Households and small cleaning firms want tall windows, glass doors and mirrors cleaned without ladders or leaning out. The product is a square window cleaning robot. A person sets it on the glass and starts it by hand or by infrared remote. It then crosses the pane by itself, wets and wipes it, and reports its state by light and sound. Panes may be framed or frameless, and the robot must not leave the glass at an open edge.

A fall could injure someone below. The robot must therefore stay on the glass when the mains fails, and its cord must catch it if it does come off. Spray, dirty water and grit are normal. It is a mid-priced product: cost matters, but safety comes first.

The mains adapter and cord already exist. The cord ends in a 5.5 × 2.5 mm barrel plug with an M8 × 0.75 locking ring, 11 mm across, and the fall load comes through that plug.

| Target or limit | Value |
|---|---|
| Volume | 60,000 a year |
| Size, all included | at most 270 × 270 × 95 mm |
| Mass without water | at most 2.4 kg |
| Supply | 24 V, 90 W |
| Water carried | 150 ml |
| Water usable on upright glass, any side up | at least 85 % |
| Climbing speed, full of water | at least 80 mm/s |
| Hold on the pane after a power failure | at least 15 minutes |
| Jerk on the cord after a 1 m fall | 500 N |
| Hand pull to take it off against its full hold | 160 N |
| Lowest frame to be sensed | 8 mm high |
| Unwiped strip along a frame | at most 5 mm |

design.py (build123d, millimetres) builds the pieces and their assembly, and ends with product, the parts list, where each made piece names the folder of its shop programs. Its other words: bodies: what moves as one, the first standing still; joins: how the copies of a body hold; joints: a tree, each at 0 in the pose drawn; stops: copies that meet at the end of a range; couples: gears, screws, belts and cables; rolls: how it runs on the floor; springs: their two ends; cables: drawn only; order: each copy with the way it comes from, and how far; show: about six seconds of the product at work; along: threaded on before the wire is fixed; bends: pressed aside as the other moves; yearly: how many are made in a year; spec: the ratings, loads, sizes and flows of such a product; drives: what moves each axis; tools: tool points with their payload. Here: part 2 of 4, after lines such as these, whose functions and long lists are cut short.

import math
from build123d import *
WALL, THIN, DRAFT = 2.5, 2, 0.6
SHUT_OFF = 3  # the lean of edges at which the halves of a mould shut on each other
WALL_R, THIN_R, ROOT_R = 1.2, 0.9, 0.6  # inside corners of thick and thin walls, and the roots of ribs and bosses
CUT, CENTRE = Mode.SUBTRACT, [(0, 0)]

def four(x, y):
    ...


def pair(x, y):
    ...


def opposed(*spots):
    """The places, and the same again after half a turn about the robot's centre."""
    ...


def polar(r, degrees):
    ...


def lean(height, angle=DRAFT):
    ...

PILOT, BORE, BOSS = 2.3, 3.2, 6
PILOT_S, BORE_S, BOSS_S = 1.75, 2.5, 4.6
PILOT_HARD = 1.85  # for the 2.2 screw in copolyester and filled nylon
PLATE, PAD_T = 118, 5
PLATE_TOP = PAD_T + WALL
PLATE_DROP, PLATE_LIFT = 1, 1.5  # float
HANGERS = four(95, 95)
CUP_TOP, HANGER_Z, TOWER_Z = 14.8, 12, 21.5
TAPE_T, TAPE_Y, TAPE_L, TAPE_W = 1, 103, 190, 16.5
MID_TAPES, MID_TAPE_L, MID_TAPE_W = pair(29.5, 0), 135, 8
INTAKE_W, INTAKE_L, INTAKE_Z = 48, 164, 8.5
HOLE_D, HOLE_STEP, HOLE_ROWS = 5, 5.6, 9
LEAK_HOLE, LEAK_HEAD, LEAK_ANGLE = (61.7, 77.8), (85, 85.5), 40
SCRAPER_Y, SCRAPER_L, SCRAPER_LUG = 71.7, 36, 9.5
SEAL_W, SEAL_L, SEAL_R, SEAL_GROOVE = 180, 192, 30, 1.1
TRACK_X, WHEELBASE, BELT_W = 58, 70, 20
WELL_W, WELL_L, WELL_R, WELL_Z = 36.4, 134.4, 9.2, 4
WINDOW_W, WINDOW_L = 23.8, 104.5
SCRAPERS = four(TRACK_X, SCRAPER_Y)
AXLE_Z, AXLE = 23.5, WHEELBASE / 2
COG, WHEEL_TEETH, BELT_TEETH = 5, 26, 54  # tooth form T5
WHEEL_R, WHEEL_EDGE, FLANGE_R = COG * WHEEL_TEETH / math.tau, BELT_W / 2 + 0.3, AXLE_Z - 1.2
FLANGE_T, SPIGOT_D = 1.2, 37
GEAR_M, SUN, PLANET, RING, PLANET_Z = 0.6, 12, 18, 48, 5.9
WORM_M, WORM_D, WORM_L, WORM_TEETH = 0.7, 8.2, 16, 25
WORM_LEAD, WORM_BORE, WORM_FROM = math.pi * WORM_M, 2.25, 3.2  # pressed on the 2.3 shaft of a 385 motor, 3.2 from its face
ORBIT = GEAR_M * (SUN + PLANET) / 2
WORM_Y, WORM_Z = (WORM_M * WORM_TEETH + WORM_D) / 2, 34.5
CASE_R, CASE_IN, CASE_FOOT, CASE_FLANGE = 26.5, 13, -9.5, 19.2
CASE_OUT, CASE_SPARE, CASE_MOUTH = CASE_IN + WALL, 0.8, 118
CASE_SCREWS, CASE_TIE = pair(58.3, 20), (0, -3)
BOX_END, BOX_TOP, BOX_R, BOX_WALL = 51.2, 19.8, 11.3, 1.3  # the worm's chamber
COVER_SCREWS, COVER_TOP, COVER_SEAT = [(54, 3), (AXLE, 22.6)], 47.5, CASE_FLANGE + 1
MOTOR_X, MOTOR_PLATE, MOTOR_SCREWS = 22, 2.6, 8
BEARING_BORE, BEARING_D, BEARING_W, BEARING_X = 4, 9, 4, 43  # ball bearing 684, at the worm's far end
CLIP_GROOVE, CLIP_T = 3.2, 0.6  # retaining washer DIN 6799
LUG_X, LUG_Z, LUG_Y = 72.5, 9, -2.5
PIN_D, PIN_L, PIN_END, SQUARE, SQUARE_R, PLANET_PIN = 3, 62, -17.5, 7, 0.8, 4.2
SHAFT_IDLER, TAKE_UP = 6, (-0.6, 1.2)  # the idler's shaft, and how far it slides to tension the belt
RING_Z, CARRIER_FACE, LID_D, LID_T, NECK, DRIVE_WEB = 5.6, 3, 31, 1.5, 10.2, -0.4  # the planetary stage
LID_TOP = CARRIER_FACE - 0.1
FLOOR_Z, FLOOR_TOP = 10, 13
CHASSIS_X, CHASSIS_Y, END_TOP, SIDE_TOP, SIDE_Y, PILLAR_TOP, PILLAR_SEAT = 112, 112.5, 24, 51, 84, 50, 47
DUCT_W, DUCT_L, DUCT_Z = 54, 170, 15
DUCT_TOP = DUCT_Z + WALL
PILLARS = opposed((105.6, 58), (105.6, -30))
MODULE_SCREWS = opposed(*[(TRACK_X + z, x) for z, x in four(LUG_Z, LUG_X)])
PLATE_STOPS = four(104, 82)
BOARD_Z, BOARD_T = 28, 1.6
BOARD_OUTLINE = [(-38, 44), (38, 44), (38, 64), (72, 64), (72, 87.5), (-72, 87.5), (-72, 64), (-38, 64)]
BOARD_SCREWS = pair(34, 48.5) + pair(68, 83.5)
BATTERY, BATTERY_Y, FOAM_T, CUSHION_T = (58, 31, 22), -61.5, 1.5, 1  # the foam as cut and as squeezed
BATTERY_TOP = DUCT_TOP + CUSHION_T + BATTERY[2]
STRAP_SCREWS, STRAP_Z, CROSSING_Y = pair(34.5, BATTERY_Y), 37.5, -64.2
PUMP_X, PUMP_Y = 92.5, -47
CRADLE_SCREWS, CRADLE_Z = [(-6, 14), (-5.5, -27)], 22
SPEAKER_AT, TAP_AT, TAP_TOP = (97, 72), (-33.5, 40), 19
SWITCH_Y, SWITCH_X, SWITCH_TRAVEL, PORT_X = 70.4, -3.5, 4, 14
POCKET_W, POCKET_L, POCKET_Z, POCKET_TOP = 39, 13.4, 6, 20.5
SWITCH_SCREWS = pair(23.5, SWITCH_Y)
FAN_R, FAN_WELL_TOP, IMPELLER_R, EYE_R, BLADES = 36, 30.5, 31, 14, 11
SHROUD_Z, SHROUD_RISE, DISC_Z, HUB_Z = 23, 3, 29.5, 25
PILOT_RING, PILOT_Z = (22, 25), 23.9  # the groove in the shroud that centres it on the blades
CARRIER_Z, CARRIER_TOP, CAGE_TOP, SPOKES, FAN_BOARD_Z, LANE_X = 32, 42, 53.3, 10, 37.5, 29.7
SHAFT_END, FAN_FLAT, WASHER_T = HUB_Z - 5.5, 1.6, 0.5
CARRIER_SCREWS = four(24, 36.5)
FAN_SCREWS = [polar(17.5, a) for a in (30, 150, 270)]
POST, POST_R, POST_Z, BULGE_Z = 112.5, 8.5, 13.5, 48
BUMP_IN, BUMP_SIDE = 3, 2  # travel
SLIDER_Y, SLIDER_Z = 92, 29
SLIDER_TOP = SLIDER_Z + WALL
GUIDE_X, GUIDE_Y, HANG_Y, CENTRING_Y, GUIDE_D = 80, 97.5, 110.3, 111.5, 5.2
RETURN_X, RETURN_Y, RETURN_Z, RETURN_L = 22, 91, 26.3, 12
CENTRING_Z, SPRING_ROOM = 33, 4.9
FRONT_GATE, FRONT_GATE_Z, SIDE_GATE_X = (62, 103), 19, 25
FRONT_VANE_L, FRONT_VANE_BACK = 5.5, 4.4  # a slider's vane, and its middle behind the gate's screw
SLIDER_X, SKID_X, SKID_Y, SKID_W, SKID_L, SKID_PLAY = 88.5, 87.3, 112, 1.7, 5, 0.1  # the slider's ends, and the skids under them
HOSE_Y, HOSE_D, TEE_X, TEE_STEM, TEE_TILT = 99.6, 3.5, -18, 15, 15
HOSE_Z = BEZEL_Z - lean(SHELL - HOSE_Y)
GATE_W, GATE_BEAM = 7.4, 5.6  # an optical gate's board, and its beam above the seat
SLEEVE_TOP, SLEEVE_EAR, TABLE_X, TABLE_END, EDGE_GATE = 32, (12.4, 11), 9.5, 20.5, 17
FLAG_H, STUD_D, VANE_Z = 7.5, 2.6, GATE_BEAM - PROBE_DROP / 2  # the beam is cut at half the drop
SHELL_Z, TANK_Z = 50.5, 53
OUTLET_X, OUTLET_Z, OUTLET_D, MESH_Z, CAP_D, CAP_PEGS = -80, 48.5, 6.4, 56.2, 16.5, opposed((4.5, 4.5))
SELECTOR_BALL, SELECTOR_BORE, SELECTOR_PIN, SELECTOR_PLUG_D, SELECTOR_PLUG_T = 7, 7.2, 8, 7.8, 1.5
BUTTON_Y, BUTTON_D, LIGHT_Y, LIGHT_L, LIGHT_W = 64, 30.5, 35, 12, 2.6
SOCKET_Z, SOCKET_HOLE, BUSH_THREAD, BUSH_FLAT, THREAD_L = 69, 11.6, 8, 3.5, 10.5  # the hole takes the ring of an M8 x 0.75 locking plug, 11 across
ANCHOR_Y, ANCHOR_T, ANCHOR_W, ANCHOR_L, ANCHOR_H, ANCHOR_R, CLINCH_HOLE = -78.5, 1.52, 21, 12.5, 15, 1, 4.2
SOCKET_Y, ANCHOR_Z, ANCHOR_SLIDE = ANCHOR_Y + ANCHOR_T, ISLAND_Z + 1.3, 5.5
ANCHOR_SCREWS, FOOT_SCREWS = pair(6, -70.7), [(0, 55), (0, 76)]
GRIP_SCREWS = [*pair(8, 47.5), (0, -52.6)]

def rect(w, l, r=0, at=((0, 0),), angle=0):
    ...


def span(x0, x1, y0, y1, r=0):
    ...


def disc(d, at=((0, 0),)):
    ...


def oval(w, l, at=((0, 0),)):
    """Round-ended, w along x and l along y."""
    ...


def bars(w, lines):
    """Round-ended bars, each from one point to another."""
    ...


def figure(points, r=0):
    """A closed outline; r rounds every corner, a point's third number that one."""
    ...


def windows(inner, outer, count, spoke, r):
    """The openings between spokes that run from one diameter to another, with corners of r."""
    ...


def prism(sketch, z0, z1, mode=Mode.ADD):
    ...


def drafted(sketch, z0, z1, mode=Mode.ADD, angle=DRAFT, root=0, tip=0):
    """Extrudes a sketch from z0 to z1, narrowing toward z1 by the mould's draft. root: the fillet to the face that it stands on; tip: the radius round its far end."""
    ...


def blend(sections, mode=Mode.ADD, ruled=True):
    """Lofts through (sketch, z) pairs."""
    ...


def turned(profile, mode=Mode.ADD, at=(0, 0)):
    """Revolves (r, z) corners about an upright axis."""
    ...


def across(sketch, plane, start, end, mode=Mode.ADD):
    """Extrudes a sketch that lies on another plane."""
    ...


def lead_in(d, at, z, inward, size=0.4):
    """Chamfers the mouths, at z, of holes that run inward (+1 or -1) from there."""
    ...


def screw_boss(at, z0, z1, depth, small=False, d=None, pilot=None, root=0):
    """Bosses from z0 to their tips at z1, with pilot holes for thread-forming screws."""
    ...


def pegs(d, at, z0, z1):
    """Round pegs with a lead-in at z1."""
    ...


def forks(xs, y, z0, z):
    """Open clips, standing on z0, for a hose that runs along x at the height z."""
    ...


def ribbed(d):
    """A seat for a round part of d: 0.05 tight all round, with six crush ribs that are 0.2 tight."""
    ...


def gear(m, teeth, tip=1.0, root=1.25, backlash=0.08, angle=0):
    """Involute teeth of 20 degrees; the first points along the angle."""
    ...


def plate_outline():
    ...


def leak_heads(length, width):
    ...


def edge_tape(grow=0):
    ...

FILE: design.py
def make_pad_plate():
    step, rib_z = HOLE_STEP, PAD_T + 1
    holes = [(i * step, k * step) for k in range(-HOLE_ROWS, HOLE_ROWS + 1) for i in range(-3, 4) if (i + k) % 2 == 0 and (k < HOLE_ROWS - 1 or abs(i) < 2)]
    chevrons = [line for j, a, b in ((-1, 1.6, 3), (1, 0.6, 3), (3, 0.6, 3), (5, 0.6, 3), (7, 0.6, 2.45)) for line in zip(four(a * step, (a + j) * step), four(b * step, (b + j) * step))]
    with BuildPart() as plate:
        prism(plate_outline(), PAD_T, PLATE_TOP)
        drafted(rect(INTAKE_W + 3, INTAKE_L + 3, 4.5), PLATE_TOP, INTAKE_Z + THIN, angle=8)
        drafted(rect(INTAKE_W, INTAKE_L, 3), PAD_T, INTAKE_Z, CUT, angle=15)
        prism(bars(1.4, chevrons + [((0, 50), (0, 57)), ((0, -49.7), (0, -53))]) + rect(INTAKE_W, 3.2, 0, [(0, 58)]), rib_z, INTAKE_Z)
        prism(disc(HOLE_D, holes) + rect(POCKET_W + 1.4, POCKET_L + 1.4, 1.7, [(0, SWITCH_Y)]), INTAKE_Z, INTAKE_Z + THIN, CUT)
        prism(rect(WELL_W + 1.6, WELL_L + 1.6, WELL_R + 0.8, pair(TRACK_X, 0)), PAD_T, PLATE_TOP, CUT)
        prism(rect(SCRAPER_L + 0.2, 2.2, 0, SCRAPERS), PAD_T, PLATE_TOP, CUT)
        for turn in range(0, 360, 90):
            prism(Rot(Z=turn) * edge_tape(0.2), PAD_T, PAD_T + TAPE_T, CUT)
        prism(rect(MID_TAPE_W + 0.4, MID_TAPE_L + 0.4, 0, MID_TAPES), PAD_T, PAD_T + TAPE_T, CUT)
        # channels that let air into the chamber when a corner leaves the pane
        hole, head = Vector(LEAK_HOLE), Vector(LEAK_HEAD)
        prism(bars(6.5, zip(four(*LEAK_HOLE), four(*LEAK_HEAD))) + leak_heads(17.5, 6.5), PAD_T, PAD_T + 1.3, CUT)
        prism(bars(1.4, zip(*[four(*tuple(hole + (head - hole) * f)[:2]) for f in (0.12, 0.8)])), PAD_T + 0.3, PAD_T + 1.3)
        prism(disc(3.3, four(*LEAK_HOLE)), PAD_T, PLATE_TOP, CUT)
        drafted(disc(11.6, HANGERS), PLATE_TOP, CUP_TOP)
        drafted(disc(8.5, HANGERS), PAD_T, HANGER_Z + PLATE_DROP, CUT)
        prism(disc(6.4, HANGERS), HANGER_Z, CUP_TOP, CUT)
    return plate.part


def pad_outline():
    with BuildSketch() as pad:
        add(plate_outline())
        fillet(pad.vertices().filter_by(lambda v: max(abs(v.X), abs(v.Y)) > PLATE - 0.1), 3)
        add(rect(WELL_W + 2.6, 2 * SCRAPER_Y + 7, 1.5, pair(TRACK_X, 0)) + rect(46, 19, 2.5, [(0, SWITCH_Y)]) + leak_heads(17.5, 6.5), mode=CUT)
    return pad.sketch


def make_pad():
    with BuildPart() as pad:
        prism(pad_outline(), 0, PAD_T)
    return pad.part


def make_scraper():
    """Wipes the glass ahead of a track, once the suction has settled the pad. Its own y is up and z along the track."""
    with BuildPart() as scraper:
        prism(span(-SCRAPER_L / 2, SCRAPER_L / 2, 0.05, PLATE_TOP + 0.9), -1, 1)
        prism(rect(9, 2, 0, pair(SCRAPER_LUG, PAD_T - 1)), -2.1, 2.1)
        across(figure([(PLATE_TOP, -1.6), (PLATE_TOP, 1.6), (PLATE_TOP + 0.9, 1), (PLATE_TOP + 0.9, -1)]), Plane.YZ, -SCRAPER_L / 2, SCRAPER_L / 2)  # barb
    return scraper.part


def make_switch_slider():
    with BuildPart() as slider:
        prism(rect(20.6, 10.2, 1), 6.6, 8.3)
        prism(rect(2.2, 10.2), 5.6, 6.6)
        drafted(rect(6.4, 5.4, 0.5), 8.3, 12)  # socket on the switch's lever
        prism(rect(4.1, 3.1) - disc(1, four(1, 1.9)), 8.5, 12, CUT)  # four crush ribs, 0.2 tight across
    return slider.part


def make_port_cap():
    with BuildPart() as cap:
        prism(rect(8, 10.4) + rect(4, POCKET_L - 0.2), 6.5, 8.5)
        prism(span(-4, -2.5, -5.2, 5.2), 7.5, 8.5, CUT)  # a nail goes under this edge
        prism(rect(4.5, 8.9, 1), 8.5, 9.9)  # 0.5 tight
    return cap.part


# ---------------------------------------------------------------- chassis and what it carries

def seal_line(grow):
    return rect(SEAL_W + 2 * grow, SEAL_L + 2 * grow, SEAL_R + grow)


def cradle_spots():
    return opposed(*[(PUMP_X + x, PUMP_Y + y) for x, y in CRADLE_SCREWS])

def make_chassis():
    tracks, switch = pair(TRACK_X, 0), [(0, SWITCH_Y)]
    with BuildPart() as chassis:
        drafted(rect(2 * CHASSIS_X, 2 * CHASSIS_Y, 4), FLOOR_Z, SIDE_TOP)
        drafted(rect(2 * (CHASSIS_X - WALL), 2 * (CHASSIS_Y - WALL), 2), SIDE_TOP, FLOOR_TOP, CUT, tip=WALL_R)
        drafted(rect(240, 40, 0, [(0, SIDE_Y + 20), (0, -SIDE_Y - 20)]), SIDE_TOP, END_TOP, CUT)
        drafted(rect(46, 46, 13, four(POST + 10, POST + 10)), END_TOP, FLOOR_Z, CUT)
        # the wells that the tracks reach the glass through
        drafted(rect(WELL_W, WELL_L, WELL_R, tracks), FLOOR_Z, WELL_Z, root=THIN_R)
        fillet(chassis.edges().group_by(Axis.Z)[0], 0.8)
        drafted(rect(WELL_W - 2 * THIN + 0.2, WELL_L - 2 * THIN, WELL_R - THIN, tracks), FLOOR_TOP, WELL_Z + THIN, CUT, tip=THIN_R)
        prism(rect(WINDOW_W, WINDOW_L, 0, tracks), WELL_Z, FLOOR_Z, CUT)
        prism(rect(WELL_W - 4, WELL_L - 4, WELL_R - 2, tracks) & span(-90, 90, -70, -54.5), WELL_Z, WELL_Z + 0.4, CUT)  # label fields
        # air duct, and the fan's well with its funnel, whose lip enters the impeller's eye
        drafted(rect(DUCT_W + 2 * WALL, DUCT_L + 2 * WALL, 6), FLOOR_TOP, DUCT_TOP, root=ROOT_R)
        prism(disc(2 * FAN_R), FLOOR_Z, DUCT_TOP, CUT)
        turned([(FAN_R - THIN, FLOOR_Z), (FAN_R - THIN, DUCT_Z), (28, DUCT_Z), (EYE_R - 1.8, 18.4), (EYE_R - 1.8, 19), (EYE_R - 1.7, 22.4), (EYE_R - 0.5, 22.4), (EYE_R - 0.5, 20.3), (EYE_R + 3, 20.3), (28, DUCT_TOP), (FAN_R - 0.2, DUCT_TOP, THIN_R),
                (FAN_R, FAN_WELL_TOP), (FAN_R + THIN, FAN_WELL_TOP), (FAN_R + THIN + 0.2, FLOOR_TOP), (FAN_R + THIN + 0.2, FLOOR_Z)])
        with BuildSketch() as duct:
            add(rect(DUCT_W, DUCT_L) + disc(2 * FAN_R - 0.4))
            fillet(duct.vertices().filter_by(lambda v: abs(v.Y) > 1), 3.5)
        drafted(duct.sketch, FLOOR_Z, DUCT_Z, CUT, tip=WALL_R)
        screw_boss(CARRIER_SCREWS, DUCT_TOP, CARRIER_Z, 15, root=ROOT_R)
        drafted(disc(3.2, [TAP_AT]), FLOOR_TOP, TAP_TOP, angle=2)  # nipple for the pressure sensor's tube
        drafted(disc(1.6, [TAP_AT]), FLOOR_Z, TAP_TOP, CUT)
        # pocket of the main switch, closed on top by the switch board on a gasket
        drafted(rect(POCKET_W, POCKET_L, 1, switch), DUCT_Z, POCKET_Z, root=ROOT_R)
        prism(rect(POCKET_W + 3, POCKET_L + 3.2, 1, switch), DUCT_TOP, POCKET_TOP - CUSHION_T)
        drafted(rect(POCKET_W - 3.4, POCKET_L - 3.2, 0, switch), POCKET_TOP, 10, CUT)
        prism(span(-16.2, 18.2, SWITCH_Y - 5.4, SWITCH_Y + 5.4) + rect(4.2, POCKET_L + 1, 0, [(PORT_X, SWITCH_Y)]), POCKET_Z, 8.5, CUT)
        prism(rect(6.8 + SWITCH_TRAVEL, 5.8, 0, [(SWITCH_X, SWITCH_Y)]) + rect(4, 8.4, 1, [(PORT_X, SWITCH_Y)]), 8.5, 10, CUT)
        prism(disc(BOSS_S, SWITCH_SCREWS), DUCT_Z - 1.5, DUCT_Z)
        screw_boss(SWITCH_SCREWS, DUCT_TOP, POCKET_TOP, 5.6, small=True)
        # pad plate: spring towers with their guide posts, stops and the seal's groove
        drafted(disc(18.6, HANGERS), FLOOR_TOP, TOWER_Z + WALL, root=THIN_R)
        drafted(disc(14.6, HANGERS), FLOOR_Z, TOWER_Z, CUT, tip=SPRINGS["plate"][0] / 2)
        screw_boss(HANGERS, TOWER_Z, HANGER_Z, 10.3, d=5.8, root=ROOT_R)
        prism(disc(3.5, PLATE_STOPS), FLOOR_Z, PLATE_TOP + PLATE_LIFT)
        prism(seal_line(1.2) - seal_line(-1.2), FLOOR_Z, FLOOR_Z + SEAL_GROOVE, CUT)
        # pillars for the top shell, screwed from below; its short bosses stand in their sockets, so that the tether's jerk passes in shear
        drafted(disc(11, PILLARS), FLOOR_TOP, PILLAR_TOP, root=ROOT_R)
        drafted(disc(6.8, PILLARS), FLOOR_Z, PILLAR_SEAT - WALL, CUT)
        prism(disc(BOSS + 0.3, PILLARS), PILLAR_SEAT, PILLAR_TOP, CUT)
        lead_in(BOSS + 0.3, PILLARS, PILLAR_TOP, -1)
        prism(disc(BORE, PILLARS), FLOOR_Z, PILLAR_TOP, CUT)
        prism(rect(COVER_TOP - CASE_FLANGE + 1, 13, 0, opposed((TRACK_X + (COVER_TOP + CASE_FLANGE) / 2, AXLE))), AXLE_Z - BOX_R - 0.1, FLOOR_TOP, CUT)  # under the worm wheels
        screw_boss(MODULE_SCREWS, FLOOR_TOP, AXLE_Z + LUG_Y, 8.5, root=ROOT_R)
        screw_boss(BOARD_SCREWS, FLOOR_TOP, BOARD_Z, 15, root=ROOT_R)
        screw_boss(STRAP_SCREWS, FLOOR_TOP, STRAP_Z, 11, d=5.8, root=ROOT_R)
        drafted(disc(3, STRAP_SCREWS), FLOOR_Z, STRAP_Z - 13, CUT)
        drafted(rect(24, 1.8, 0, [(0, BATTERY_Y + s * (BATTERY[1] / 2 + 1.1)) for s in (1, -1)]), DUCT_TOP, 25)
        screw_boss(cradle_spots(), FLOOR_TOP, CRADLE_Z, 10, d=5.8)
        prism(disc(23.2, [SPEAKER_AT]) - disc(20.2, [SPEAKER_AT]), FLOOR_TOP, FLOOR_TOP + 2.5)
        prism(disc(16.8, [SPEAKER_AT]), FLOOR_TOP - 0.8, FLOOR_TOP, CUT)
        prism(disc(2.8, [SPEAKER_AT] + [tuple(Vector(SPEAKER_AT) + Vector(polar(4.2, a)))[:2] for a in range(30, 360, 60)]), FLOOR_Z, FLOOR_TOP, CUT)
        # bumpers: guide posts, spring pockets and seats of the gates
        guides, gates = four(GUIDE_X, GUIDE_Y), four(*FRONT_GATE)
        drafted(disc(8.4, guides), FLOOR_TOP, SLIDER_Z - 0.1, root=ROOT_R)
        pegs(GUIDE_D, guides, SLIDER_Z - 0.1, SLIDER_TOP + 0.1)
        drafted(disc(4.4, guides), FLOOR_Z, 20, CUT)
        drafted(disc(PILOT, guides), SLIDER_TOP + 0.1, 21.3, CUT)
        # each pocket holds its spring squeezed until the slider's tab comes down through the slot in its end
        middle, top = RETURN_Y + RETURN_L / 2, SLIDER_Z - 0.3
        drafted(rect(8.6, RETURN_L + 4.6, 0, four(RETURN_X, middle + 0.2)), FLOOR_TOP, top, root=ROOT_R)
        drafted(rect(SPRING_ROOM + 0.2, RETURN_L + 0.45, 0, four(RETURN_X, middle + 0.2)) + rect(2.2, 6, 0, four(RETURN_X, RETURN_Y + RETURN_L + 1)), top, FLOOR_TOP, CUT)
        drafted(rect(1.5, RETURN_L - BUMP_IN, 0, four(RETURN_X, middle - BUMP_IN / 2 - 0.5)), FLOOR_TOP, RETURN_Z - 2.4)
        screw_boss(gates, FLOOR_TOP, FRONT_GATE_Z, 6, small=True, root=ROOT_R)
        rests = four(FRONT_GATE[0], FRONT_GATE[1] - 8)
        drafted(rect(11, 1.6, 0, rests), FLOOR_TOP, FRONT_GATE_Z, root=ROOT_R)
        prism(rect(1.4, 1.4, 0, [(x + s * (GATE_W / 2 + 0.8), y) for x, y in rests for s in (1, -1)]), FRONT_GATE_Z, FRONT_GATE_Z + 1.5)
        # stiffening ribs
        for ribs in (rect(1.8, 24, 0, opposed((0, 99))), rect(1.8, 22, 0, four(41, 100)), rect(31, 1.8, 0, opposed((95, 0), (95, -16), (95, 16)))):
            drafted(ribs, FLOOR_TOP, FLOOR_TOP + 6, root=ROOT_R)
        drafted(rect(140, 2, 0, opposed((0, RETURN_Y - 1.1))), FLOOR_TOP, END_TOP, root=ROOT_R)  # dams that keep spray from the board and the battery
    return chassis.part


def make_plate_seal():
    """A long lip that leans outward. Drawn free, 0.5 into the plate; when the plate drops further, 400 Pa of the outside air bend the lip after it."""
    tip = PLATE_TOP - 0.5
    with BuildPart() as seal:
        section = [(-1.4, FLOOR_Z + SEAL_GROOVE), (1.4, FLOOR_Z + SEAL_GROOVE), (1.4, FLOOR_Z), (6.8, tip + 0.6), (6.8, tip), (6.1, tip), (0.1, FLOOR_Z - 0.3), (-1.4, FLOOR_Z)]
        sweep(Plane.XZ * figure([(SEAL_W / 2 + x, z) for x, z in section]), seal_line(0).wire())
    return seal.part


def make_bumper_slider():
    slot = GUIDE_D + 0.2
    half = [(SLIDER_X, SLIDER_Y), (SLIDER_X, 115.4), (73, 115.4), (73, 102.8), (28.6, 102.8), (28.6, 115.4)]
    with BuildPart() as slider:
        prism(figure(half + [(-x, y) for x, y in half[::-1]], 1), SLIDER_Z, SLIDER_TOP)
        prism(oval(slot, slot + BUMP_IN - 0.2, pair(GUIDE_X, GUIDE_Y + BUMP_IN / 2)), SLIDER_Z, SLIDER_TOP, CUT)
        prism(oval(slot + 2 * BUMP_SIDE - 0.2, slot, pair(GUIDE_X, HANG_Y)), SLIDER_Z, SLIDER_TOP, CUT)
        centring, half_room = [(0, CENTRING_Y)], SPRING_ROOM / 2  # the pocket holds the centring spring squeezed; the bumper's blades enter by the slots
        drafted(rect(RETURN_L + 3, SPRING_ROOM + 2.6, 1, centring), SLIDER_TOP, CENTRING_Z + half_room - 0.15)
        drafted(rect(RETURN_L + 0.05, SPRING_ROOM, 0, centring), CENTRING_Z + half_room, CENTRING_Z - 2.3, CUT)
        drafted(rect(2 * BUMP_SIDE + 3.8, 1.9, 0, pair(RETURN_L / 2 + 1.5, CENTRING_Y)), CENTRING_Z + half_room, SLIDER_Z, CUT)
        forks((TEE_X - 13, TEE_X + 13, 25), HOSE_Y, SLIDER_TOP, HOSE_Z)  # the tubes slide in them, and they take the feed hose's pull
        prism(rect(11, 1.4, 0, pair(SIDE_GATE_X - 2.5, CENTRING_Y - GATE_W / 2 - 0.8)), SLIDER_TOP, SLIDER_TOP + 1.5)  # keep the gates from turning
        prism(rect(140, 1.6, 0, [(0, SLIDER_Y + 0.8)]), SLIDER_TOP, SLIDER_TOP + 2.5)
        tab, tip = RETURN_Y + RETURN_L, RETURN_Z - 3.8  # tabs with lead-ins bear on the return springs
        drafted(rect(1.7, 3, 0, pair(RETURN_X, tab + 1.47)), SLIDER_Z, tip)
        across(figure([(tab, tip + 1.5), (tab + 0.9, tip), (tab, tip)]), Plane.YZ, -RETURN_X - 1, RETURN_X + 1, CUT)
        drafted(rect(1.5, FRONT_VANE_L, 0, pair(FRONT_GATE[0], FRONT_GATE[1] - FRONT_VANE_BACK)), SLIDER_Z, FRONT_GATE_Z + 4)  # vanes
        skids = pair(SKID_X, SKID_Y)  # they ride on the chassis's end wall, so that a low frame can't tip the slider on its posts
        drafted(rect(SKID_W, SKID_L, 0, skids), SLIDER_Z, END_TOP + SKID_PLAY)
        gates = pair(SIDE_GATE_X, CENTRING_Y)
        prism(disc(BOSS_S, gates), SLIDER_Z, SLIDER_Z - 3)
        prism(disc(PILOT_S, gates), SLIDER_Z - 3, SLIDER_TOP, CUT)
    return slider.part


def make_probe_flag():
    """The plunger's stop ring; its vane drops into the gate when the ball leaves the glass."""
    with BuildPart() as flag:
        for z in (0, FLAG_H):
            drafted(disc(6.4), VANE_Z, z)
        drafted(span(2, 10.6, -0.7, 0.7), VANE_Z, FLAG_H)
        prism(disc(STUD_D + 0.15), 0, FLAG_H, CUT)
    return flag.part


def strap_arch(mode=Mode.ADD):
    drafted(rect(BATTERY[0] + 0.6, 16), STRAP_Z, BATTERY_TOP, mode)


def make_battery_strap():
    top = BATTERY_TOP
    ears = pair(STRAP_SCREWS[0][0], 0)
    with BuildPart() as strap:
        drafted(rect(2 * ears[0][0] + 9, 12, 3), STRAP_Z, top + THIN)
        strap_arch(CUT)
        prism(rect(8, 14, 0, pair(ears[0][0] + 0.8, 0)), STRAP_Z + THIN, top + THIN, CUT)
        prism(disc(BORE, ears), STRAP_Z, top, CUT)
        forks((-20, 20), CROSSING_Y - BATTERY_Y, top + THIN, OUTLET_Z)  # for the hose that crosses to the right pump
    return strap.part


def cushion_outline():
    return rect(BATTERY[0] - 4, BATTERY[1] - 1, 3)


def make_battery_cushion():
    with BuildPart() as cushion:
        prism(cushion_outline(), 0, FOAM_T)
    return cushion.part


def switch_gasket_outline():
    return rect(POCKET_W + 3, POCKET_L + 3.2, 1) - rect(POCKET_W - 3.4, POCKET_L - 3.2, 1)


def make_switch_gasket():
    with BuildPart() as gasket:
        prism(switch_gasket_outline(), 0, FOAM_T)
    return gasket.part


def make_pump_cradle():
    """A rubber cup round the pump's head, with two hooks over it and two eyes that sit on the chassis's bosses."""
    inside, outside, top = PUMP[1] / 2 - 0.25, PUMP[1] / 2 + 2, PUMP[2] + 2
    hook = [(inside, 11), (outside, 11), (outside, top + 2), (inside + 0.2, top + 2), (inside - 0.7, top + 0.8), (inside - 0.7, top), (inside, top)]
    with BuildPart() as cradle:
        prism(rect(PUMP[1] + 4, PUMP[2] + 4, 2), 0, 11)
        prism(bars(9, [((x, 0.5 * y), (x, y)) for x, y in CRADLE_SCREWS]), 0, 2)
        prism(disc(9, CRADLE_SCREWS), 0, CRADLE_Z - FLOOR_TOP + 0.5)
        prism(rect(2 * inside, PUMP[2] - 0.5), 2, 11, CUT)
        prism(span(-inside, inside, -10.5, 0) - span(-8.5, -2.5, -11, 0), 2, 11, CUT)
        prism(disc(5.9, CRADLE_SCREWS), 0, 11, CUT)
        for side in (1, -1):
            across(figure([(side * x, z) for x, z in hook]), Plane.XZ, -5, 5)
    return cradle.part


def bush_section(play=0):
    """The socket's threaded bush, with the flat that keeps it from turning."""
    return disc(BUSH_THREAD + 2 * play) & span(-6, 6, -BUSH_FLAT - play, 6)


def make_tether_anchor():
    """Takes the pull of the tethered cord from the socket's shoulder to two ribs and two screws. Its foot lies on z = 0, its leg's back on y = 0."""
    t = ANCHOR_T
    with BuildPart() as anchor:
        with BuildSketch(Plane.YZ) as side:
            add(span(0, ANCHOR_L, 0, ANCHOR_H + 6, 2 * t) + span(5, ANCHOR_L, 0, t))
            add(span(t, 40, t, 40, t) + span(-1, 40, ANCHOR_H, 40), mode=CUT)
        extrude(amount=ANCHOR_W / 2, both=True)
        fillet(anchor.edges().filter_by(Axis.Z).group_by(Axis.Y)[-1] + anchor.edges().filter_by(Axis.Y).group_by(Axis.Z)[-1], ANCHOR_R)
        prism(disc(CLINCH_HOLE, [(x, y - ANCHOR_Y) for x, y in ANCHOR_SCREWS]), 0, t, CUT)  # self-clinching nuts M3
        across(Pos(0, SOCKET_Z - ANCHOR_Z) * bush_section(0.05), Plane.XZ, -t, 0, CUT)
    return anchor.part



def belt_outline(r):
    return oval(WHEELBASE + 2 * r, 2 * r)


def case_outline(r):
    return oval(WHEELBASE + 2 * (r + CASE_SPARE), 2 * r)


def case_half():
    """What both halves share: the hood over the belt, its flange and the slotted lugs."""
    drafted(case_outline(CASE_R) & span(-80, 80, CASE_FOOT, 40), 0, CASE_OUT)
    drafted(span(-68, 68, CASE_FOOT - 0.1, CASE_FOOT + 2.2), 0, CASE_FLANGE)
    drafted(rect(16.5, 2.4, 0, pair(LUG_X - 3.75, LUG_Y + 1.1)), 0, LUG_Z + 3.5)
    drafted(rect(7, 2.2, 0, pair(64.2, LUG_Y + 2.7)), 0, LUG_Z + 3.5)
    across(oval(BORE, 12, pair(LUG_X, LUG_Z + 6 - BORE / 2)), Plane.XZ, -3, 6, CUT)


def case_ears(d, web):
    return disc(d, CASE_SCREWS) + bars(web, zip(pair(AXLE + CASE_SPARE + 17, 15), CASE_SCREWS))


def case_room(mode=Mode.ADD):
    """The belt's room, and its mouth in the foot, whose ends lean."""
    drafted(case_outline(CASE_R - THIN) & span(-80, 80, CASE_FOOT + 0.5, 40), 0, CASE_IN, mode, tip=THIN_R)
    drafted(rect(CASE_MOUTH, 16, 0, [(0, CASE_FOOT - 4)]), 0, CASE_IN, mode, SHUT_OFF)


def case_lip(inner, outer):
    return (case_outline(CASE_R - THIN + outer) - case_outline(CASE_R - THIN + inner)) & span(-80, 80, 2, 40)


def idler_slot(side):
    """The idler's screw slides in it to tension the belt; its head covers it."""
    near, far = [(side * (AXLE + travel), 0) for travel in TAKE_UP]
    prism(bars(BORE, [(near, far)]), CASE_IN, CASE_OUT, CUT)


def make_case_inner():
    """Its own z points inboard, so that its x is the outer half's, reversed."""
    drive = [(-AXLE, 0)]
    with BuildPart() as case:
        case_half()
        prism(case_ears(8, 7), 0, WALL)
        case_room(CUT)
        prism(case_lip(-0.5, 1.05), 0, 1.4, CUT)
        drafted(disc(7.4, drive), CASE_OUT, -PIN_END + 1.5, root=ROOT_R)
        prism(disc(PIN_D - 0.06, drive), CASE_IN, -PIN_END, CUT)
        lead_in(PIN_D - 0.06, drive, CASE_IN, 1)
        idler_slot(1)
        drafted(disc(10.4, [CASE_TIE]), CASE_IN, 0, root=THIN_R)
        drafted(disc(6.8, [CASE_TIE]), CASE_OUT, WALL, CUT)
        prism(disc(BORE, [CASE_TIE, *CASE_SCREWS]), 0, WALL, CUT)
    return case.part


def gear_box(inset):
    """Outline of the worm's chamber; it is open toward the motor's plate."""
    return span(MOTOR_X - 10, BOX_END - inset, CASE_FOOT + inset, BOX_TOP - inset, 3.5 - inset) + disc(2 * (BOX_R - inset), [(AXLE, 0)])


def motor_holes(mode=Mode.ADD):
    across(disc(10.1, [(WORM_Y, WORM_Z)]) + disc(2.8, [(WORM_Y, WORM_Z + s * MOTOR_SCREWS) for s in (1, -1)]), Plane.YZ, MOTOR_X - 1, MOTOR_X + 4, mode)


def make_case_outer():
    drive = [(AXLE, 0)]
    with BuildPart() as case:
        case_half()
        drafted(case_ears(6, 2.4), 0, 8)
        drafted(span(MOTOR_X + 1, BOX_END, CASE_FOOT, BOX_TOP, 1), CASE_OUT, CASE_FLANGE)
        drafted(span(MOTOR_X + MOTOR_PLATE, BOX_END - 1.6, CASE_FOOT + 2, BOX_TOP - 1.6, 1), CASE_FLANGE, CASE_OUT, CUT, tip=ROOT_R)
        drafted(span(MOTOR_X - 0.3, MOTOR_X + MOTOR_PLATE + 0.3, CASE_FOOT, BOX_TOP + 0.7), CASE_OUT, COVER_TOP)  # the motor's plate
        for y0, y1 in ((CASE_FOOT + 0.2, CASE_FOOT + 1.9), (BOX_TOP - 1.5, BOX_TOP - 0.1)):  # two wedges meet the cover's leaning end
            blend([(span(MOTOR_X + 1, cover_end(z) - 0.15, y0 + lean(z - CASE_FLANGE), y1 - lean(z - CASE_FLANGE)), z) for z in (CASE_FLANGE, COVER_TOP)])
        across(span(CASE_FOOT + 2.4, 25, 17.8, 50), Plane.YZ, MOTOR_X - 2, MOTOR_X, CUT)
        motor_holes(CUT)
        # two legs close the cover's seat under the worm's bearing; the driver passes between them
        drafted(rect(3.6, 1.7, 0, [(BEARING_X + BEARING_W / 2, WORM_Y + s * 3.6) for s in (1, -1)]), CASE_OUT, WORM_Z - 2.2)
        across(disc(BEARING_D + 0.06, [(WORM_Y, WORM_Z)]), Plane.YZ, BEARING_X, BEARING_X + BEARING_W, CUT)
        case_room(CUT)
        drafted(case_lip(0, 0.98), 0, -1.2, angle=2)
        drafted(disc(GEAR_M * RING + 5, drive), CASE_OUT, LID_TOP - LID_T)
        fillet(case.edges(Select.LAST).filter_by(GeomType.CIRCLE).filter_by_position(Axis.Z, CASE_IN - 0.01, CASE_IN + 0.01), THIN_R)
        prism(Pos(AXLE, 0) * gear(GEAR_M, RING, tip=1.15, root=0.8, backlash=-0.08, angle=180 / RING), RING_Z, CASE_IN, CUT)
        drafted(disc(LID_D - 0.5, drive), LID_TOP, RING_Z, CUT, angle=1.5)
        drafted(Pos(AXLE, 0) * ribbed(LID_D + 0.05), LID_TOP - LID_T, LID_TOP, CUT, angle=1.5)
        drafted(disc(8.85, drive), CASE_OUT, CASE_IN, CUT, angle=1.3)  # greased gap seal round the worm wheel's hub
        idler_slot(-1)
        screw_boss([CASE_TIE], CASE_IN, 0, 13, root=THIN_R)
        drafted(disc(PILOT, CASE_SCREWS), 0, 8, CUT)
        screw_boss(COVER_SCREWS, CASE_OUT, COVER_SEAT, 5.5, small=True)
    return case.part


def make_gearbox_lid():
    """Shuts the planetary stage off from the wet track room; an O-ring 10 x 1.5, squeezed by 20 %, seals the carrier's neck in it. The wheel's web stands 0.3 behind it."""
    with BuildPart() as lid:
        foot, seat = DRIVE_WEB + 0.3, LID_TOP - 1.9
        turned([(NECK / 2 + 0.2, foot), (7.7, foot), (7.8, LID_TOP - LID_T), (LID_D / 2, LID_TOP - LID_T), (LID_D / 2, LID_TOP - 0.2), (LID_D / 2 - 0.2, LID_TOP),
                (NECK / 2 + 1.5, LID_TOP), (NECK / 2 + 1.2, LID_TOP - 0.3), (NECK / 2 + 1.2, seat), (NECK / 2 + 0.2, seat)])
    return lid.part


def cover_end(z):
    """Where the gear cover's leaning end, which lies against the motor's plate, is at the height z."""
    return MOTOR_X + MOTOR_PLATE + 0.1 + lean(COVER_TOP - z, SHUT_OFF)


def cover_mouth(mode=Mode.ADD):
    """What lies beyond that end."""
    across(figure([(0, CASE_FLANGE), (cover_end(CASE_FLANGE), CASE_FLANGE), (cover_end(COVER_TOP), COVER_TOP), (0, COVER_TOP)]), Plane.XZ, -50, 50, mode)


def worm_room(mode=Mode.ADD):
    drafted(gear_box(BOX_WALL), CASE_FLANGE, COVER_TOP - 1.6, mode, tip=ROOT_R)


def make_gear_cover():
    roof = COVER_TOP - 1.6
    with BuildPart() as cover:
        drafted(gear_box(0), CASE_FLANGE, COVER_TOP)
        prism(disc(7, COVER_SCREWS), CASE_FLANGE, COVER_SEAT + 1.8)
        worm_room(CUT)
        cover_mouth(CUT)
        drafted(disc(7, [(AXLE, 0)]), roof, HUB_TOP + 0.3, root=ROOT_R)
        prism(disc(PIN_D + 0.06, [(AXLE, 0)]), WORM_Z, PIN_END + PIN_L + 0.2, CUT)
        lead_in(PIN_D + 0.06, [(AXLE, 0)], HUB_TOP + 0.3, 1)
        # the seat of the worm's bearing: its two lips take the thrust both ways, on the outer ring
        middle, mouth, crown, wide = BEARING_X + BEARING_W / 2, WORM_Z - 3, WORM_Z + BEARING_D / 2 + 0.03, BEARING_D + 0.14
        drafted(span(BEARING_X - 1.3, BEARING_X + BEARING_W + 1.3, WORM_Y - wide / 2 - 1.3, BOX_TOP - 1.2), roof, mouth, root=0.5)
        drafted(rect(BEARING_W + 0.18, wide, 0, [(middle, WORM_Y)]), mouth, crown, CUT)
        drafted(disc(BEARING_W - 0.2, [(middle, WORM_Y + s * 2.45) for s in (1, -1)]), crown, roof, CUT, tip=ROOT_R)
        across(oval(7.6, 15.2, [(WORM_Y, WORM_Z - 3.8)]), Plane.YZ, BEARING_X - 1.4, BEARING_X + BEARING_W + 1.4, CUT)
        prism(disc(BOSS_S + 0.1, COVER_SCREWS), CASE_FLANGE, COVER_SEAT, CUT)  # the bosses locate the cover, and with it the worm's centre distance
        prism(disc(BORE_S, COVER_SCREWS), COVER_SEAT, COVER_SEAT + 1.8, CUT)
    return cover.part


def belt_point(s, h):
    """The point s along the belt's pitch line from the top of the idler, and h outside it."""
    half = WHEELBASE + math.pi * WHEEL_R
    side, s = (1, s) if s < half else (-1, s - half)
    turn = max(s - WHEELBASE, 0) / WHEEL_R
    return side * (min(s, WHEELBASE) - AXLE + (WHEEL_R + h) * math.sin(turn)), side * (WHEEL_R + h) * math.cos(turn)


def belt_inside():
    tooth = [(-1.325, -0.5), (-0.888, -1.7), (0.888, -1.7), (1.325, -0.5)]  # T5
    return figure([belt_point((k + 0.5) * COG + u, h) for k in range(BELT_TEETH) for u, h in tooth])


def make_timing_belt():
    """The bought belt, whose cords take the pull."""
    with BuildPart() as belt:
        prism(belt_outline(WHEEL_R + 0.5) - belt_inside(), -BELT_W / 2, BELT_W / 2)
    return belt.part


def make_belt():
    """The smooth tread, vulcanised on the back of the timing belt."""
    with BuildPart() as belt:
        prism(belt_outline(AXLE_Z), -BELT_W / 2, BELT_W / 2)
        chamfer(belt.edges().filter_by(Axis.Z, reverse=True), 0.5)
        prism(belt_outline(WHEEL_R + 0.5), -BELT_W / 2, BELT_W / 2, CUT)
    return belt.part


def cogged(inset):
    """A T5 wheel's outline, with a groove on +x."""
    land, step = WHEEL_R - 0.53 - inset, 360 / WHEEL_TEETH
    groove = [(land, -1.5 - inset), (land - 1.4, -1 - inset), (land - 1.4, 1 + inset), (land, 1.5 + inset)]
    return figure([polar(r, k * step + math.degrees(w / WHEEL_R)) for k in range(WHEEL_TEETH) for r, w in groove])


def wheel_rim(web, hub):
    """A toothed rim with a flange at -z, a spigot for the second flange, a web whose upper face lies at web, and under it six spokes and the hub."""
    edge = WHEEL_EDGE
    blend([(cogged(0), -edge), (cogged(0.19), edge)])
    prism(disc(2 * FLANGE_R), -edge - FLANGE_T, -edge)
    prism(disc(SPIGOT_D), edge, edge + FLANGE_T)
    drafted(disc(34.9), edge + FLANGE_T, web, CUT, angle=1.5, tip=THIN_R)
    drafted(disc(34.4 + 2 * lean(FLANGE_T + 1, 1)), -edge - FLANGE_T, 1 - edge, CUT, angle=1)
    drafted(windows(hub, 34.4, 6, 1.1, 1.5), 1 - edge, web - THIN, CUT, angle=1, tip=THIN_R)
    drafted(disc(hub), 1 - edge, 0.3 - CASE_IN)


def make_wheel_flange():
    with BuildPart() as flange:  # welded on each wheel, so that the belt is guided on both sides
        prism(disc(2 * FLANGE_R) - disc(SPIGOT_D + 0.1), WHEEL_EDGE, WHEEL_EDGE + FLANGE_T)
    return flange.part


def make_drive_wheel():
    web, end = DRIVE_WEB, -CASE_IN + 0.3
    with BuildPart() as wheel:
        wheel_rim(web, 12)
        drafted(rect(SQUARE + 0.15, SQUARE + 0.15, SQUARE_R), web, end + BUSH_L + 1, CUT, tip=0.5)
        prism(ribbed(BUSH_D), end, end + BUSH_L, CUT)
        lead_in(BUSH_D - 0.2, CENTRE, end, 1)
        blend([(rect(SQUARE + 2 * e, SQUARE + 2 * e, SQUARE_R + e), web - 0.5 + e) for e in (0, 0.5)], CUT)
        prism(disc(4), end, web, CUT)
    return wheel.part


def make_idler():
    web, end = 1, CASE_IN - 0.3
    with BuildPart() as wheel:
        wheel_rim(web, IDLER_BUSH_D + 4.2)
        drafted(disc(IDLER_BUSH_D + 4.2), web, end, root=ROOT_R)
        for side in (1, -1):
            prism(ribbed(IDLER_BUSH_D), side * end, side * (end - BUSH_L), CUT)
            drafted(disc(IDLER_BUSH_D - 0.5), side * (end - BUSH_L), 0, CUT, angle=1.5)
            lead_in(IDLER_BUSH_D - 0.2, CENTRE, side * end, -side)
    return wheel.part


def orbit():
    return [polar(ORBIT, a) for a in (0, 120, 240)]


def make_planet_carrier():
    with BuildPart() as carrier:
        prism(disc(2 * ORBIT + 7), CARRIER_FACE, 5.3)
        prism(disc(PLANET_PIN + 2, orbit()), 5.3, 5.8)
        prism(disc(PLANET_PIN, orbit()), 5.8, CASE_IN - 0.3)
        turned([(0, CARRIER_FACE), (NECK / 2, CARRIER_FACE), (NECK / 2, DRIVE_WEB + 0.4), (NECK / 2 - 0.1, DRIVE_WEB + 0.1), (0, DRIVE_WEB + 0.1)])  # runs in the O-ring
        drafted(rect(SQUARE, SQUARE, SQUARE_R), DRIVE_WEB + 0.1, -5.4)
        chamfer(carrier.edges().group_by(Axis.Z)[0] + carrier.edges().group_by(Axis.Z)[-1], 0.4)
        prism(disc(PIN_D + 0.15), -6, 6, CUT)
        lead_in(PIN_D + 0.15, CENTRE, -5.4, 1)
    return carrier.part


def make_planet():
    with BuildPart() as planet:
        prism(gear(GEAR_M, PLANET, tip=0.85, angle=180 / PLANET), PLANET_Z, CASE_IN - 0.15)
        prism(disc(PLANET_PIN + 0.25), PLANET_Z, CASE_IN, CUT)
        lead_in(PLANET_PIN + 0.25, CENTRE, PLANET_Z, 1, 0.3)
    return planet.part


SUN_Z, SUN_TOP, WHEEL_FACE, HUB_TOP, WHEEL_BORE, BORE_TOP = 5.7, 13.5, 6, WORM_Z + 3.5, 3.1, WORM_Z + 0.5
WHEEL_LOW, WHEEL_HIGH, WHEEL_TIP = WORM_Z - WHEEL_FACE / 2, WORM_Z + WHEEL_FACE / 2, 0.95
LEAD_ANGLE = math.degrees(math.atan(WORM_M / WORM_D))

def worm_wheel_body(rim):
    """Worm wheel and sun in one."""
    prism(gear(GEAR_M, SUN, tip=0.95), SUN_Z, SUN_TOP)
    drafted(disc(9.3), WHEEL_LOW, SUN_TOP, angle=1.3)
    add(rim)
    drafted(disc(12.4), WHEEL_HIGH, WORM_Z - 0.5, CUT, angle=2)
    drafted(disc(6.2), WORM_Z - 0.5, HUB_TOP)
    prism(disc(3.9), BORE_TOP, HUB_TOP, CUT)  # holds grease
    lead_in(WHEEL_BORE, CENTRE, SUN_Z, 1, 0.3)


def make_worm_wheel():
    """Its teeth are right-handed helices at the worm's lead angle."""
    twist = math.degrees(WHEEL_FACE * math.tan(math.radians(LEAD_ANGLE)) / (WORM_M * WORM_TEETH / 2))
    teeth = gear(WORM_M, WORM_TEETH, tip=WHEEL_TIP, backlash=0, angle=90 + 180 / WORM_TEETH - twist / 2)
    with BuildPart() as wheel:
        worm_wheel_body(Solid.extrude_linear_with_rotation(Pos(Z=WHEEL_LOW) * teeth.face(), (0, 0, WHEEL_LOW), (0, 0, WHEEL_FACE), twist))
        prism(disc(WHEEL_BORE), SUN_Z, HUB_TOP, CUT)
    return wheel.part


WORM_GROOVE, WORM_CHAMFER, WORM_DEPTH = 0.6, 0.3, 10  # the groove's width at the root, with all 0.14 of the backlash; the bore's lead-in and depth
SHOULDER_D, JOURNAL, CLIP_W = 5.4, BEARING_X - MOTOR_X - WORM_FROM, 0.7
CLIP_AT = JOURNAL + BEARING_W
WORM_END = CLIP_AT + CLIP_W + 1.3


def make_worm():
    """Single start, right-handed, along z from 0. It is pressed on to a gauge, so that the rotor stands in the middle of its end float and takes no thrust."""
    tip, root = WORM_D / 2 + WORM_M, WORM_D / 2 - 1.25 * WORM_M
    flare = (tip + 0.1 - root) * math.tan(math.radians(20))
    groove = figure([(root, -WORM_GROOVE / 2), (tip + 0.1, -WORM_GROOVE / 2 - flare), (tip + 0.1, WORM_GROOVE / 2 + flare), (root, WORM_GROOVE / 2)])
    one_turn = Solid.sweep((Plane.XZ * groove).face(), Edge.make_helix(WORM_LEAD, WORM_LEAD, root), is_frenet=True)
    with BuildPart() as worm:
        bore, journal = WORM_BORE / 2, BEARING_BORE / 2
        turned([(bore + WORM_CHAMFER, 0), (tip, 0), (tip, WORM_L), (SHOULDER_D / 2, WORM_L), (SHOULDER_D / 2, JOURNAL), (journal, JOURNAL), (journal, CLIP_AT), (CLIP_GROOVE / 2, CLIP_AT),
                (CLIP_GROOVE / 2, CLIP_AT + CLIP_W), (journal, CLIP_AT + CLIP_W), (journal, WORM_END - 0.3), (journal - 0.3, WORM_END), (0, WORM_END), (0, WORM_DEPTH + 0.4), (0.1, WORM_DEPTH + 0.4), (bore, WORM_DEPTH), (bore, WORM_CHAMFER)])
        for k in range(-1, 8):
            add(Pos(Z=k * WORM_LEAD) * one_turn, mode=CUT, clean=False)
    return worm.part


def gasket_outline():
    return rect(137, 2 * CASE_FLANGE + 1, 3) - rect(WELL_L - 7.4, WELL_W - 5.4, 5)


def make_track_gasket():
    with BuildPart() as gasket:
        prism(gasket_outline(), 0, FOAM_T)
    return gasket.part


# ---------------------------------------------------------------- suction fan

def shroud_face(r):
    return SHROUD_Z + SHROUD_RISE * (r - EYE_R) / (IMPELLER_R - EYE_R)


def shroud_line(play=0):
    """The welded face from the eye outward, with the groove that the blades' tenons stand in."""
    inner, outer = PILOT_RING[0] + play, PILOT_RING[1] - play
    return [(inner, shroud_face(inner)), (inner, PILOT_Z), (outer, PILOT_Z), (outer, shroud_face(outer)), (IMPELLER_R, shroud_face(IMPELLER_R))]


def make_impeller():
    with BuildPart() as impeller:
        with BuildSketch() as blade:  # curved backward for a clockwise turn, seen from above
            with BuildLine():
                ThreePointArc(polar(15.5, 0), polar(23, 24), polar(30.4, 38))
                Line(polar(30.4, 38), polar(30.4, 41))
                ThreePointArc(polar(30.4, 41), polar(23, 28.4), polar(15.5, 6))
                Line(polar(15.5, 6), polar(15.5, 0))
            make_face()
        drafted(Sketch([Rot(Z=360 * k / BLADES) * blade.face() for k in range(BLADES)]), DISC_Z, SHROUD_Z)
        turned([(EYE_R, SHROUD_Z), *shroud_line(0.02), (IMPELLER_R, SHROUD_Z - 1), (EYE_R, SHROUD_Z - 1)], CUT)
        turned([(0, HUB_Z), (3.6, HUB_Z), (3.9, DISC_Z - 1), (6, DISC_Z), (IMPELLER_R, DISC_Z), (IMPELLER_R, DISC_Z + 1.6), (0, DISC_Z + 1.6)])
        prism(disc(BEARING_BORE - 0.05) & span(-3, FAN_FLAT - 0.02, -3, 3), HUB_Z, DISC_Z + 1.6, CUT)  # pressed on the shaft and its flat, against the collar
    return impeller.part


def make_impeller_shroud():
    """The flat ring under it is the balancing land: welded and on its motor, each impeller is cut there to grade G6.3."""
    rim, land = shroud_face(IMPELLER_R), PILOT_Z - 1.2
    with BuildPart() as shroud:
        turned([(EYE_R, 21), (EYE_R, SHROUD_Z), *shroud_line(), (IMPELLER_R, rim - 1.4), (27.5, rim - 2), (27, land), (19.5, land), (EYE_R + 1.5, SHROUD_Z - 1.1), (EYE_R + 1.5, 21)])
    return shroud.part


def lead_window(mode=Mode.ADD):
    drafted(span(-6.1, 6.1, 19.4, 24.3), CARRIER_Z, CARRIER_TOP + 1.5, mode, SHUT_OFF)


def make_fan_carrier():
    with BuildPart() as carrier:
        turned([(7, CARRIER_Z), (FAN_R + THIN, CARRIER_Z), (FAN_R + THIN - 0.12, CARRIER_TOP), (FAN_R + 0.02, CARRIER_TOP), (FAN_R - 0.02, CARRIER_TOP - 3),
                (21.5, CARRIER_TOP - 3), (21.4, CARRIER_Z + THIN, THIN_R), (7, CARRIER_Z + THIN)])
        drafted(windows(2 * 23.3, 2 * (FAN_R - 0.02), SPOKES, 1.65, THIN_R), CARRIER_TOP - 3, CARRIER_Z, CUT)
        prism(bars(8, [(tuple(Vector(s).normalized() * FAN_R)[:2], s) for s in CARRIER_SCREWS]) - disc(2 * FAN_R + 2), CARRIER_Z, CARRIER_Z + WALL)
        prism(disc(BORE, CARRIER_SCREWS), CARRIER_Z, CARRIER_Z + WALL, CUT)
        screw_boss(FAN_SCREWS, CARRIER_Z + THIN, FAN_BOARD_Z, FAN_BOARD_Z - CARRIER_Z, small=True, pilot=PILOT_HARD)
        # a guard all round the rotor, with slots too narrow for a wire and a window for the motor's plug
        turned([(21.5, CARRIER_TOP - 3), (23.3, CARRIER_TOP - 3), (23.1, CAGE_TOP), (21.7, CAGE_TOP)])
        with BuildSketch() as slots:
            with PolarLocations(22.4, 16):
                Rectangle(3, 1.2)
        drafted(slots.sketch, CAGE_TOP, CAGE_TOP - 3.5, CUT)
        lead_window(CUT)
        # fingers up to the top shell keep the looms in two lanes beside the track modules
        drafted(rect(4, 1.6, 0, pair(LANE_X - 1, 0)), CARRIER_TOP - 3, SHELL_Z - 0.3)
        for x, y in four(*polar(FAN_R + 1, 38)):
            drafted(rect(1.7, 4, 0, [(x, y)], math.degrees(math.atan2(y, x))), CARRIER_TOP, SHELL_Z - 0.3)
    return carrier.part


def make_fan_seal():
    """Drawn free: its skirt is stretched over the well, and the carrier squeezes its top."""
    top, r = CARRIER_Z + 0.35, FAN_R + THIN
    with BuildPart() as seal:
        turned([(FAN_R, FAN_WELL_TOP), (r - 0.8, FAN_WELL_TOP), (r - 0.8, FAN_WELL_TOP - 4), (r + 1.6, FAN_WELL_TOP - 4), (r + 1.6, CARRIER_Z - 0.6), (r, top), (FAN_R, top)])
    return seal.part


# ---------------------------------------------------------------- springs and boards

# wire, outside diameter, active coils, free length, fitted length
SPRINGS = {"plate": (0.8, 13.8, 4, 19, TOWER_Z - PLATE_TOP), "probe": (0.4, 6.4, 14, 38, SLEEVE_TOP - WALL - 3.2), "bumper": (0.4, 4.5, 8, 18, RETURN_L)}


def coil(name):
    wire, outside, _, _, fitted = SPRINGS[name]
    with BuildPart() as spring:
        prism(disc(outside) - disc(outside - 2 * wire), 0, fitted)
    return spring.part


def make_plate_spring():
    return coil("plate")


def make_probe_spring():
    return coil("probe")


def make_bumper_spring():
    return coil("bumper")


def bare_board(outline, holes):
    with BuildPart() as board:
        prism(outline, 0, BOARD_T)
        for d, spots in holes:
            prism(disc(d, spots), 0, BOARD_T, CUT)
    return board.part


KEY_BOARD_W, KEY_BOARD_L, KEY_BOARD_Y = 32.4, 41, 62
SWITCH_BOARD = [(x, SWITCH_Y + y) for x, y in four(27, 8.5)]
KEY_LEGS = [(x, BUTTON_Y + y) for x, y in four(3.25, 2.25)]
SWITCH_LEGS = [(SWITCH_X + x, SWITCH_Y) for x in (-4.7, 0, 4.7)]


def main_board_outline():
    return figure(BOARD_OUTLINE, 1)


def key_board_outline():
    return oval(KEY_BOARD_W, KEY_BOARD_L, [(0, KEY_BOARD_Y)])


def switch_board_outline():
    return figure(SWITCH_BOARD, 1)


def make_main_board():
    _, pitch, x, y, _ = SOCKETS["supply"]
    return bare_board(main_board_outline(), [(BORE, BOARD_SCREWS), (1.7, [(x + s * pitch / 2, y + 0.55) for s in (1, -1)])])


def make_key_board():
    return bare_board(key_board_outline(), [(BORE_S, GRIP_SCREWS[:2]), (1.1, KEY_LEGS)])


def make_switch_board():
    return bare_board(switch_board_outline(), [(BORE_S, SWITCH_SCREWS), (1.6, SWITCH_LEGS)])



BUSH_D, IDLER_BUSH_D, BUSH_L = 6, 10, 6
PUMP = (45, 25.5, 15.5)  # length, width and height as it lies
PUMP_BARB_X, PUMP_BARB_Y, PUMP_BARB_STEP = -10.5, -16.75, 6.3
MOTOR_D, MOTOR_L, SHAFT_D, SHAFT_L = 27.7, 37.8, 2.3, 12  # frame size 385
ZH_PITCH, PH_PITCH, XH_PITCH, VH_PITCH = 1.5, 2, 2.5, 3.96
PLUG_SIZES = {ZH_PITCH: (3.5, 5.6, 3), PH_PITCH: (4.5, 8, 3.9), XH_PITCH: (5.75, 9.8, 4.9), VH_PITCH: (8.5, 14, 3.9)}  # depth, mated height, length beyond the pins


def screw(d, length, head, high, point=True):
    """A pan-head screw with a cross recess."""
    with BuildPart() as part:
        turned([(0, -length), (0.1 * d if point else 0.38 * d, -length), (d / 2, -length + (0.8 if point else 0.12) * d), (d / 2, 0), (head / 2, 0), (head / 2, 0.5 * high), (0.32 * head, high), (0, high)])
        prism(rect(d, 0.24 * d) + rect(0.24 * d, d), 0.35 * high, high, CUT)
    return part.part


def make_washer_screw():
    with BuildPart() as part:
        add(screw(2.9, 9.5, 5.5, 2.4))
        prism(disc(7.6), 0, 0.7)
    return part.part


def make_motor_screw():
    """M2.5 x 6 with a captive spring washer, whose underside is the origin."""
    with BuildPart() as part:
        add(Pos(Z=0.6) * screw(2.5, 6, 5, 2.1, False))
        prism(disc(5.1), 0, 0.6)
    return part.part


def pin(d, length, lead=0.3):
    with BuildPart() as part:
        prism(disc(d), 0, length)
        chamfer(part.edges().filter_by(GeomType.CIRCLE), lead)
    return part.part


def make_selector_ball():
    with BuildPart() as ball:
        Sphere(SELECTOR_BALL / 2)
    return ball.part


def make_bush(shaft, d):
    with BuildPart() as bush:
        prism(disc(d) - disc(shaft + 0.04), 0, BUSH_L)
        chamfer(bush.edges().filter_by(GeomType.CIRCLE), 0.2)
    return bush.part


def make_idler_shaft():
    with BuildPart() as shaft:
        add(Pos(Z=-CASE_IN) * pin(SHAFT_IDLER, 2 * CASE_IN))
        for side in (1, -1):
            prism(disc(3), side * CASE_IN, side * (CASE_IN - 8), CUT)
    return shaft.part


def make_flange_screw():
    with BuildPart() as part:
        add(screw(3, 8, 5.6, 2.4, False))
        prism(disc(8), 0, 0.7)
    return part.part


def make_o_ring():
    with BuildPart() as ring:
        Torus(5.75, 0.75)
    return ring.part


def make_clip():
    with BuildPart() as clip:
        prism(disc(7) - disc(CLIP_GROOVE) - figure([(0, 1.35), (1.2, 1.35), (4, 1.8), (4, -1.8), (1.2, -1.35), (0, -1.35)]), 0, CLIP_T)
    return clip.part


def make_clinch_nut():
    with BuildPart() as nut:
        turned([(1.5, -0.9), (2.1, -0.9), (2.1, 0), (3.15, 0), (3.15, 1.5), (1.5, 1.5)])
    return nut.part


def hex_nut(flats, d, high):
    with BuildPart() as nut:
        with BuildSketch():
            RegularPolygon(flats / 2, 6, major_radius=False)
            Circle(d / 2, mode=CUT)
        extrude(amount=high)
    return nut.part


def make_washer():
    with BuildPart() as washer:
        prism(disc(7) - disc(3.2), 0, WASHER_T)
    return washer.part


def make_lock_nut():
    with BuildPart() as nut:
        add(hex_nut(5.5, 3, 2.4))
        turned([(1.5, 2.4), (2.6, 2.4), (2.6, 3.5), (2.2, 4), (1.5, 4)])
    return nut.part


def make_track_motor():
    """The can's front is z = 0; the encoder's board sits on the terminals behind the end cap."""
    with BuildPart() as motor:
        prism(disc(MOTOR_D), 0, 5.5 - MOTOR_L)
        fillet(motor.faces().sort_by(Axis.Z)[-1].edges(), 0.9)
        prism(disc(MOTOR_D - 1), 5.5 - MOTOR_L, -MOTOR_L)
        prism(disc(10), 0, 2)
        prism(rect(0.6, 2.8, 0, pair(9, 0)), -MOTOR_L, -MOTOR_L - 1.5)
        prism(disc(26), -MOTOR_L - 1.5, -MOTOR_L - 2.7)
        prism(disc(17), -MOTOR_L - 2.7, -MOTOR_L - 8.2)  # cap over the magnet
        prism(disc(15), -MOTOR_L - 2.7, -MOTOR_L - 7.5, CUT)
        prism(rect(11, 3.6, 0, [(0, 9.8)]), -MOTOR_L - 2.7, -MOTOR_L - 7.5)  # six-way socket
        prism(disc(SHAFT_D + 0.06), 2, -MOTOR_L - 2.7, CUT)
        prism(disc(2.5, pair(MOTOR_SCREWS, 0)), 0, -3.2, CUT)
    return motor.part


def make_track_rotor():
    with BuildPart() as rotor:
        prism(disc(SHAFT_D), SHAFT_L, -MOTOR_L - 7)
        prism(disc(14), -MOTOR_L - 3.5, -MOTOR_L - 7)  # the encoder's magnet
    return rotor.part


FAN_BEARINGS = (33, 45)


def make_fan_stator():
    """Nine wound poles on a bearing tube, on the round board of the driver."""
    board = FAN_BOARD_Z + BOARD_T
    with BuildPart() as stator:
        prism(disc(41), FAN_BOARD_Z, board)
        prism(disc(12), FAN_BEARINGS[0], FAN_BEARINGS[1] + 4)
        with BuildSketch() as poles:
            with PolarLocations(8.2, 9):
                Rectangle(5.6, 3.6)
        prism(poles.sketch, 41.5, 48.5)
        prism(rect(9, 4, 0, [(0, 17.5)]), board, board + 3)  # its socket opens outward
        prism(disc(7.6), 30, 55, CUT)
        for z in FAN_BEARINGS:
            prism(disc(9), z, z + 4, CUT)
        prism(disc(BORE_S, FAN_SCREWS), FAN_BOARD_Z, board, CUT)
    return stator.part


def make_fan_rotor():
    with BuildPart() as rotor:
        turned([(0, SHAFT_END), (1.5, SHAFT_END), (1.5, HUB_Z + 0.5), (2, HUB_Z + 1), (2, DISC_Z + 1.6), (4, DISC_Z + 1.6), (4, DISC_Z + 2.8), (2, DISC_Z + 2.8), (2, 49), (2.7, 49), (2.7, 50.3), (11.6, 50.3), (11.6, 40.5), (14, 40.5), (14, 50.7), (13.3, 51.4), (3.5, 51.4), (3.5, 52.2), (0, 52.2)])
        prism(span(FAN_FLAT, 2.1, -1.5, 1.5), HUB_Z, DISC_Z + 2.2, CUT)
        prism(disc(6.4) - disc(BEARING_BORE), DISC_Z + 1.6, DISC_Z + 2.2, CUT)  # the collar is relieved over the mark of the impeller's gate
    return rotor.part


def bearing_inner():
    with BuildPart() as ring:
        prism(disc(5.6) - disc(BEARING_BORE), 0, BEARING_W)
    return ring.part


def bearing_outer():
    with BuildPart() as ring:
        prism(disc(BEARING_D) - disc(7.5), 0, BEARING_W)
        prism(disc(7.5) - disc(5.7), 0.3, BEARING_W - 0.3)  # the shields
    return ring.part
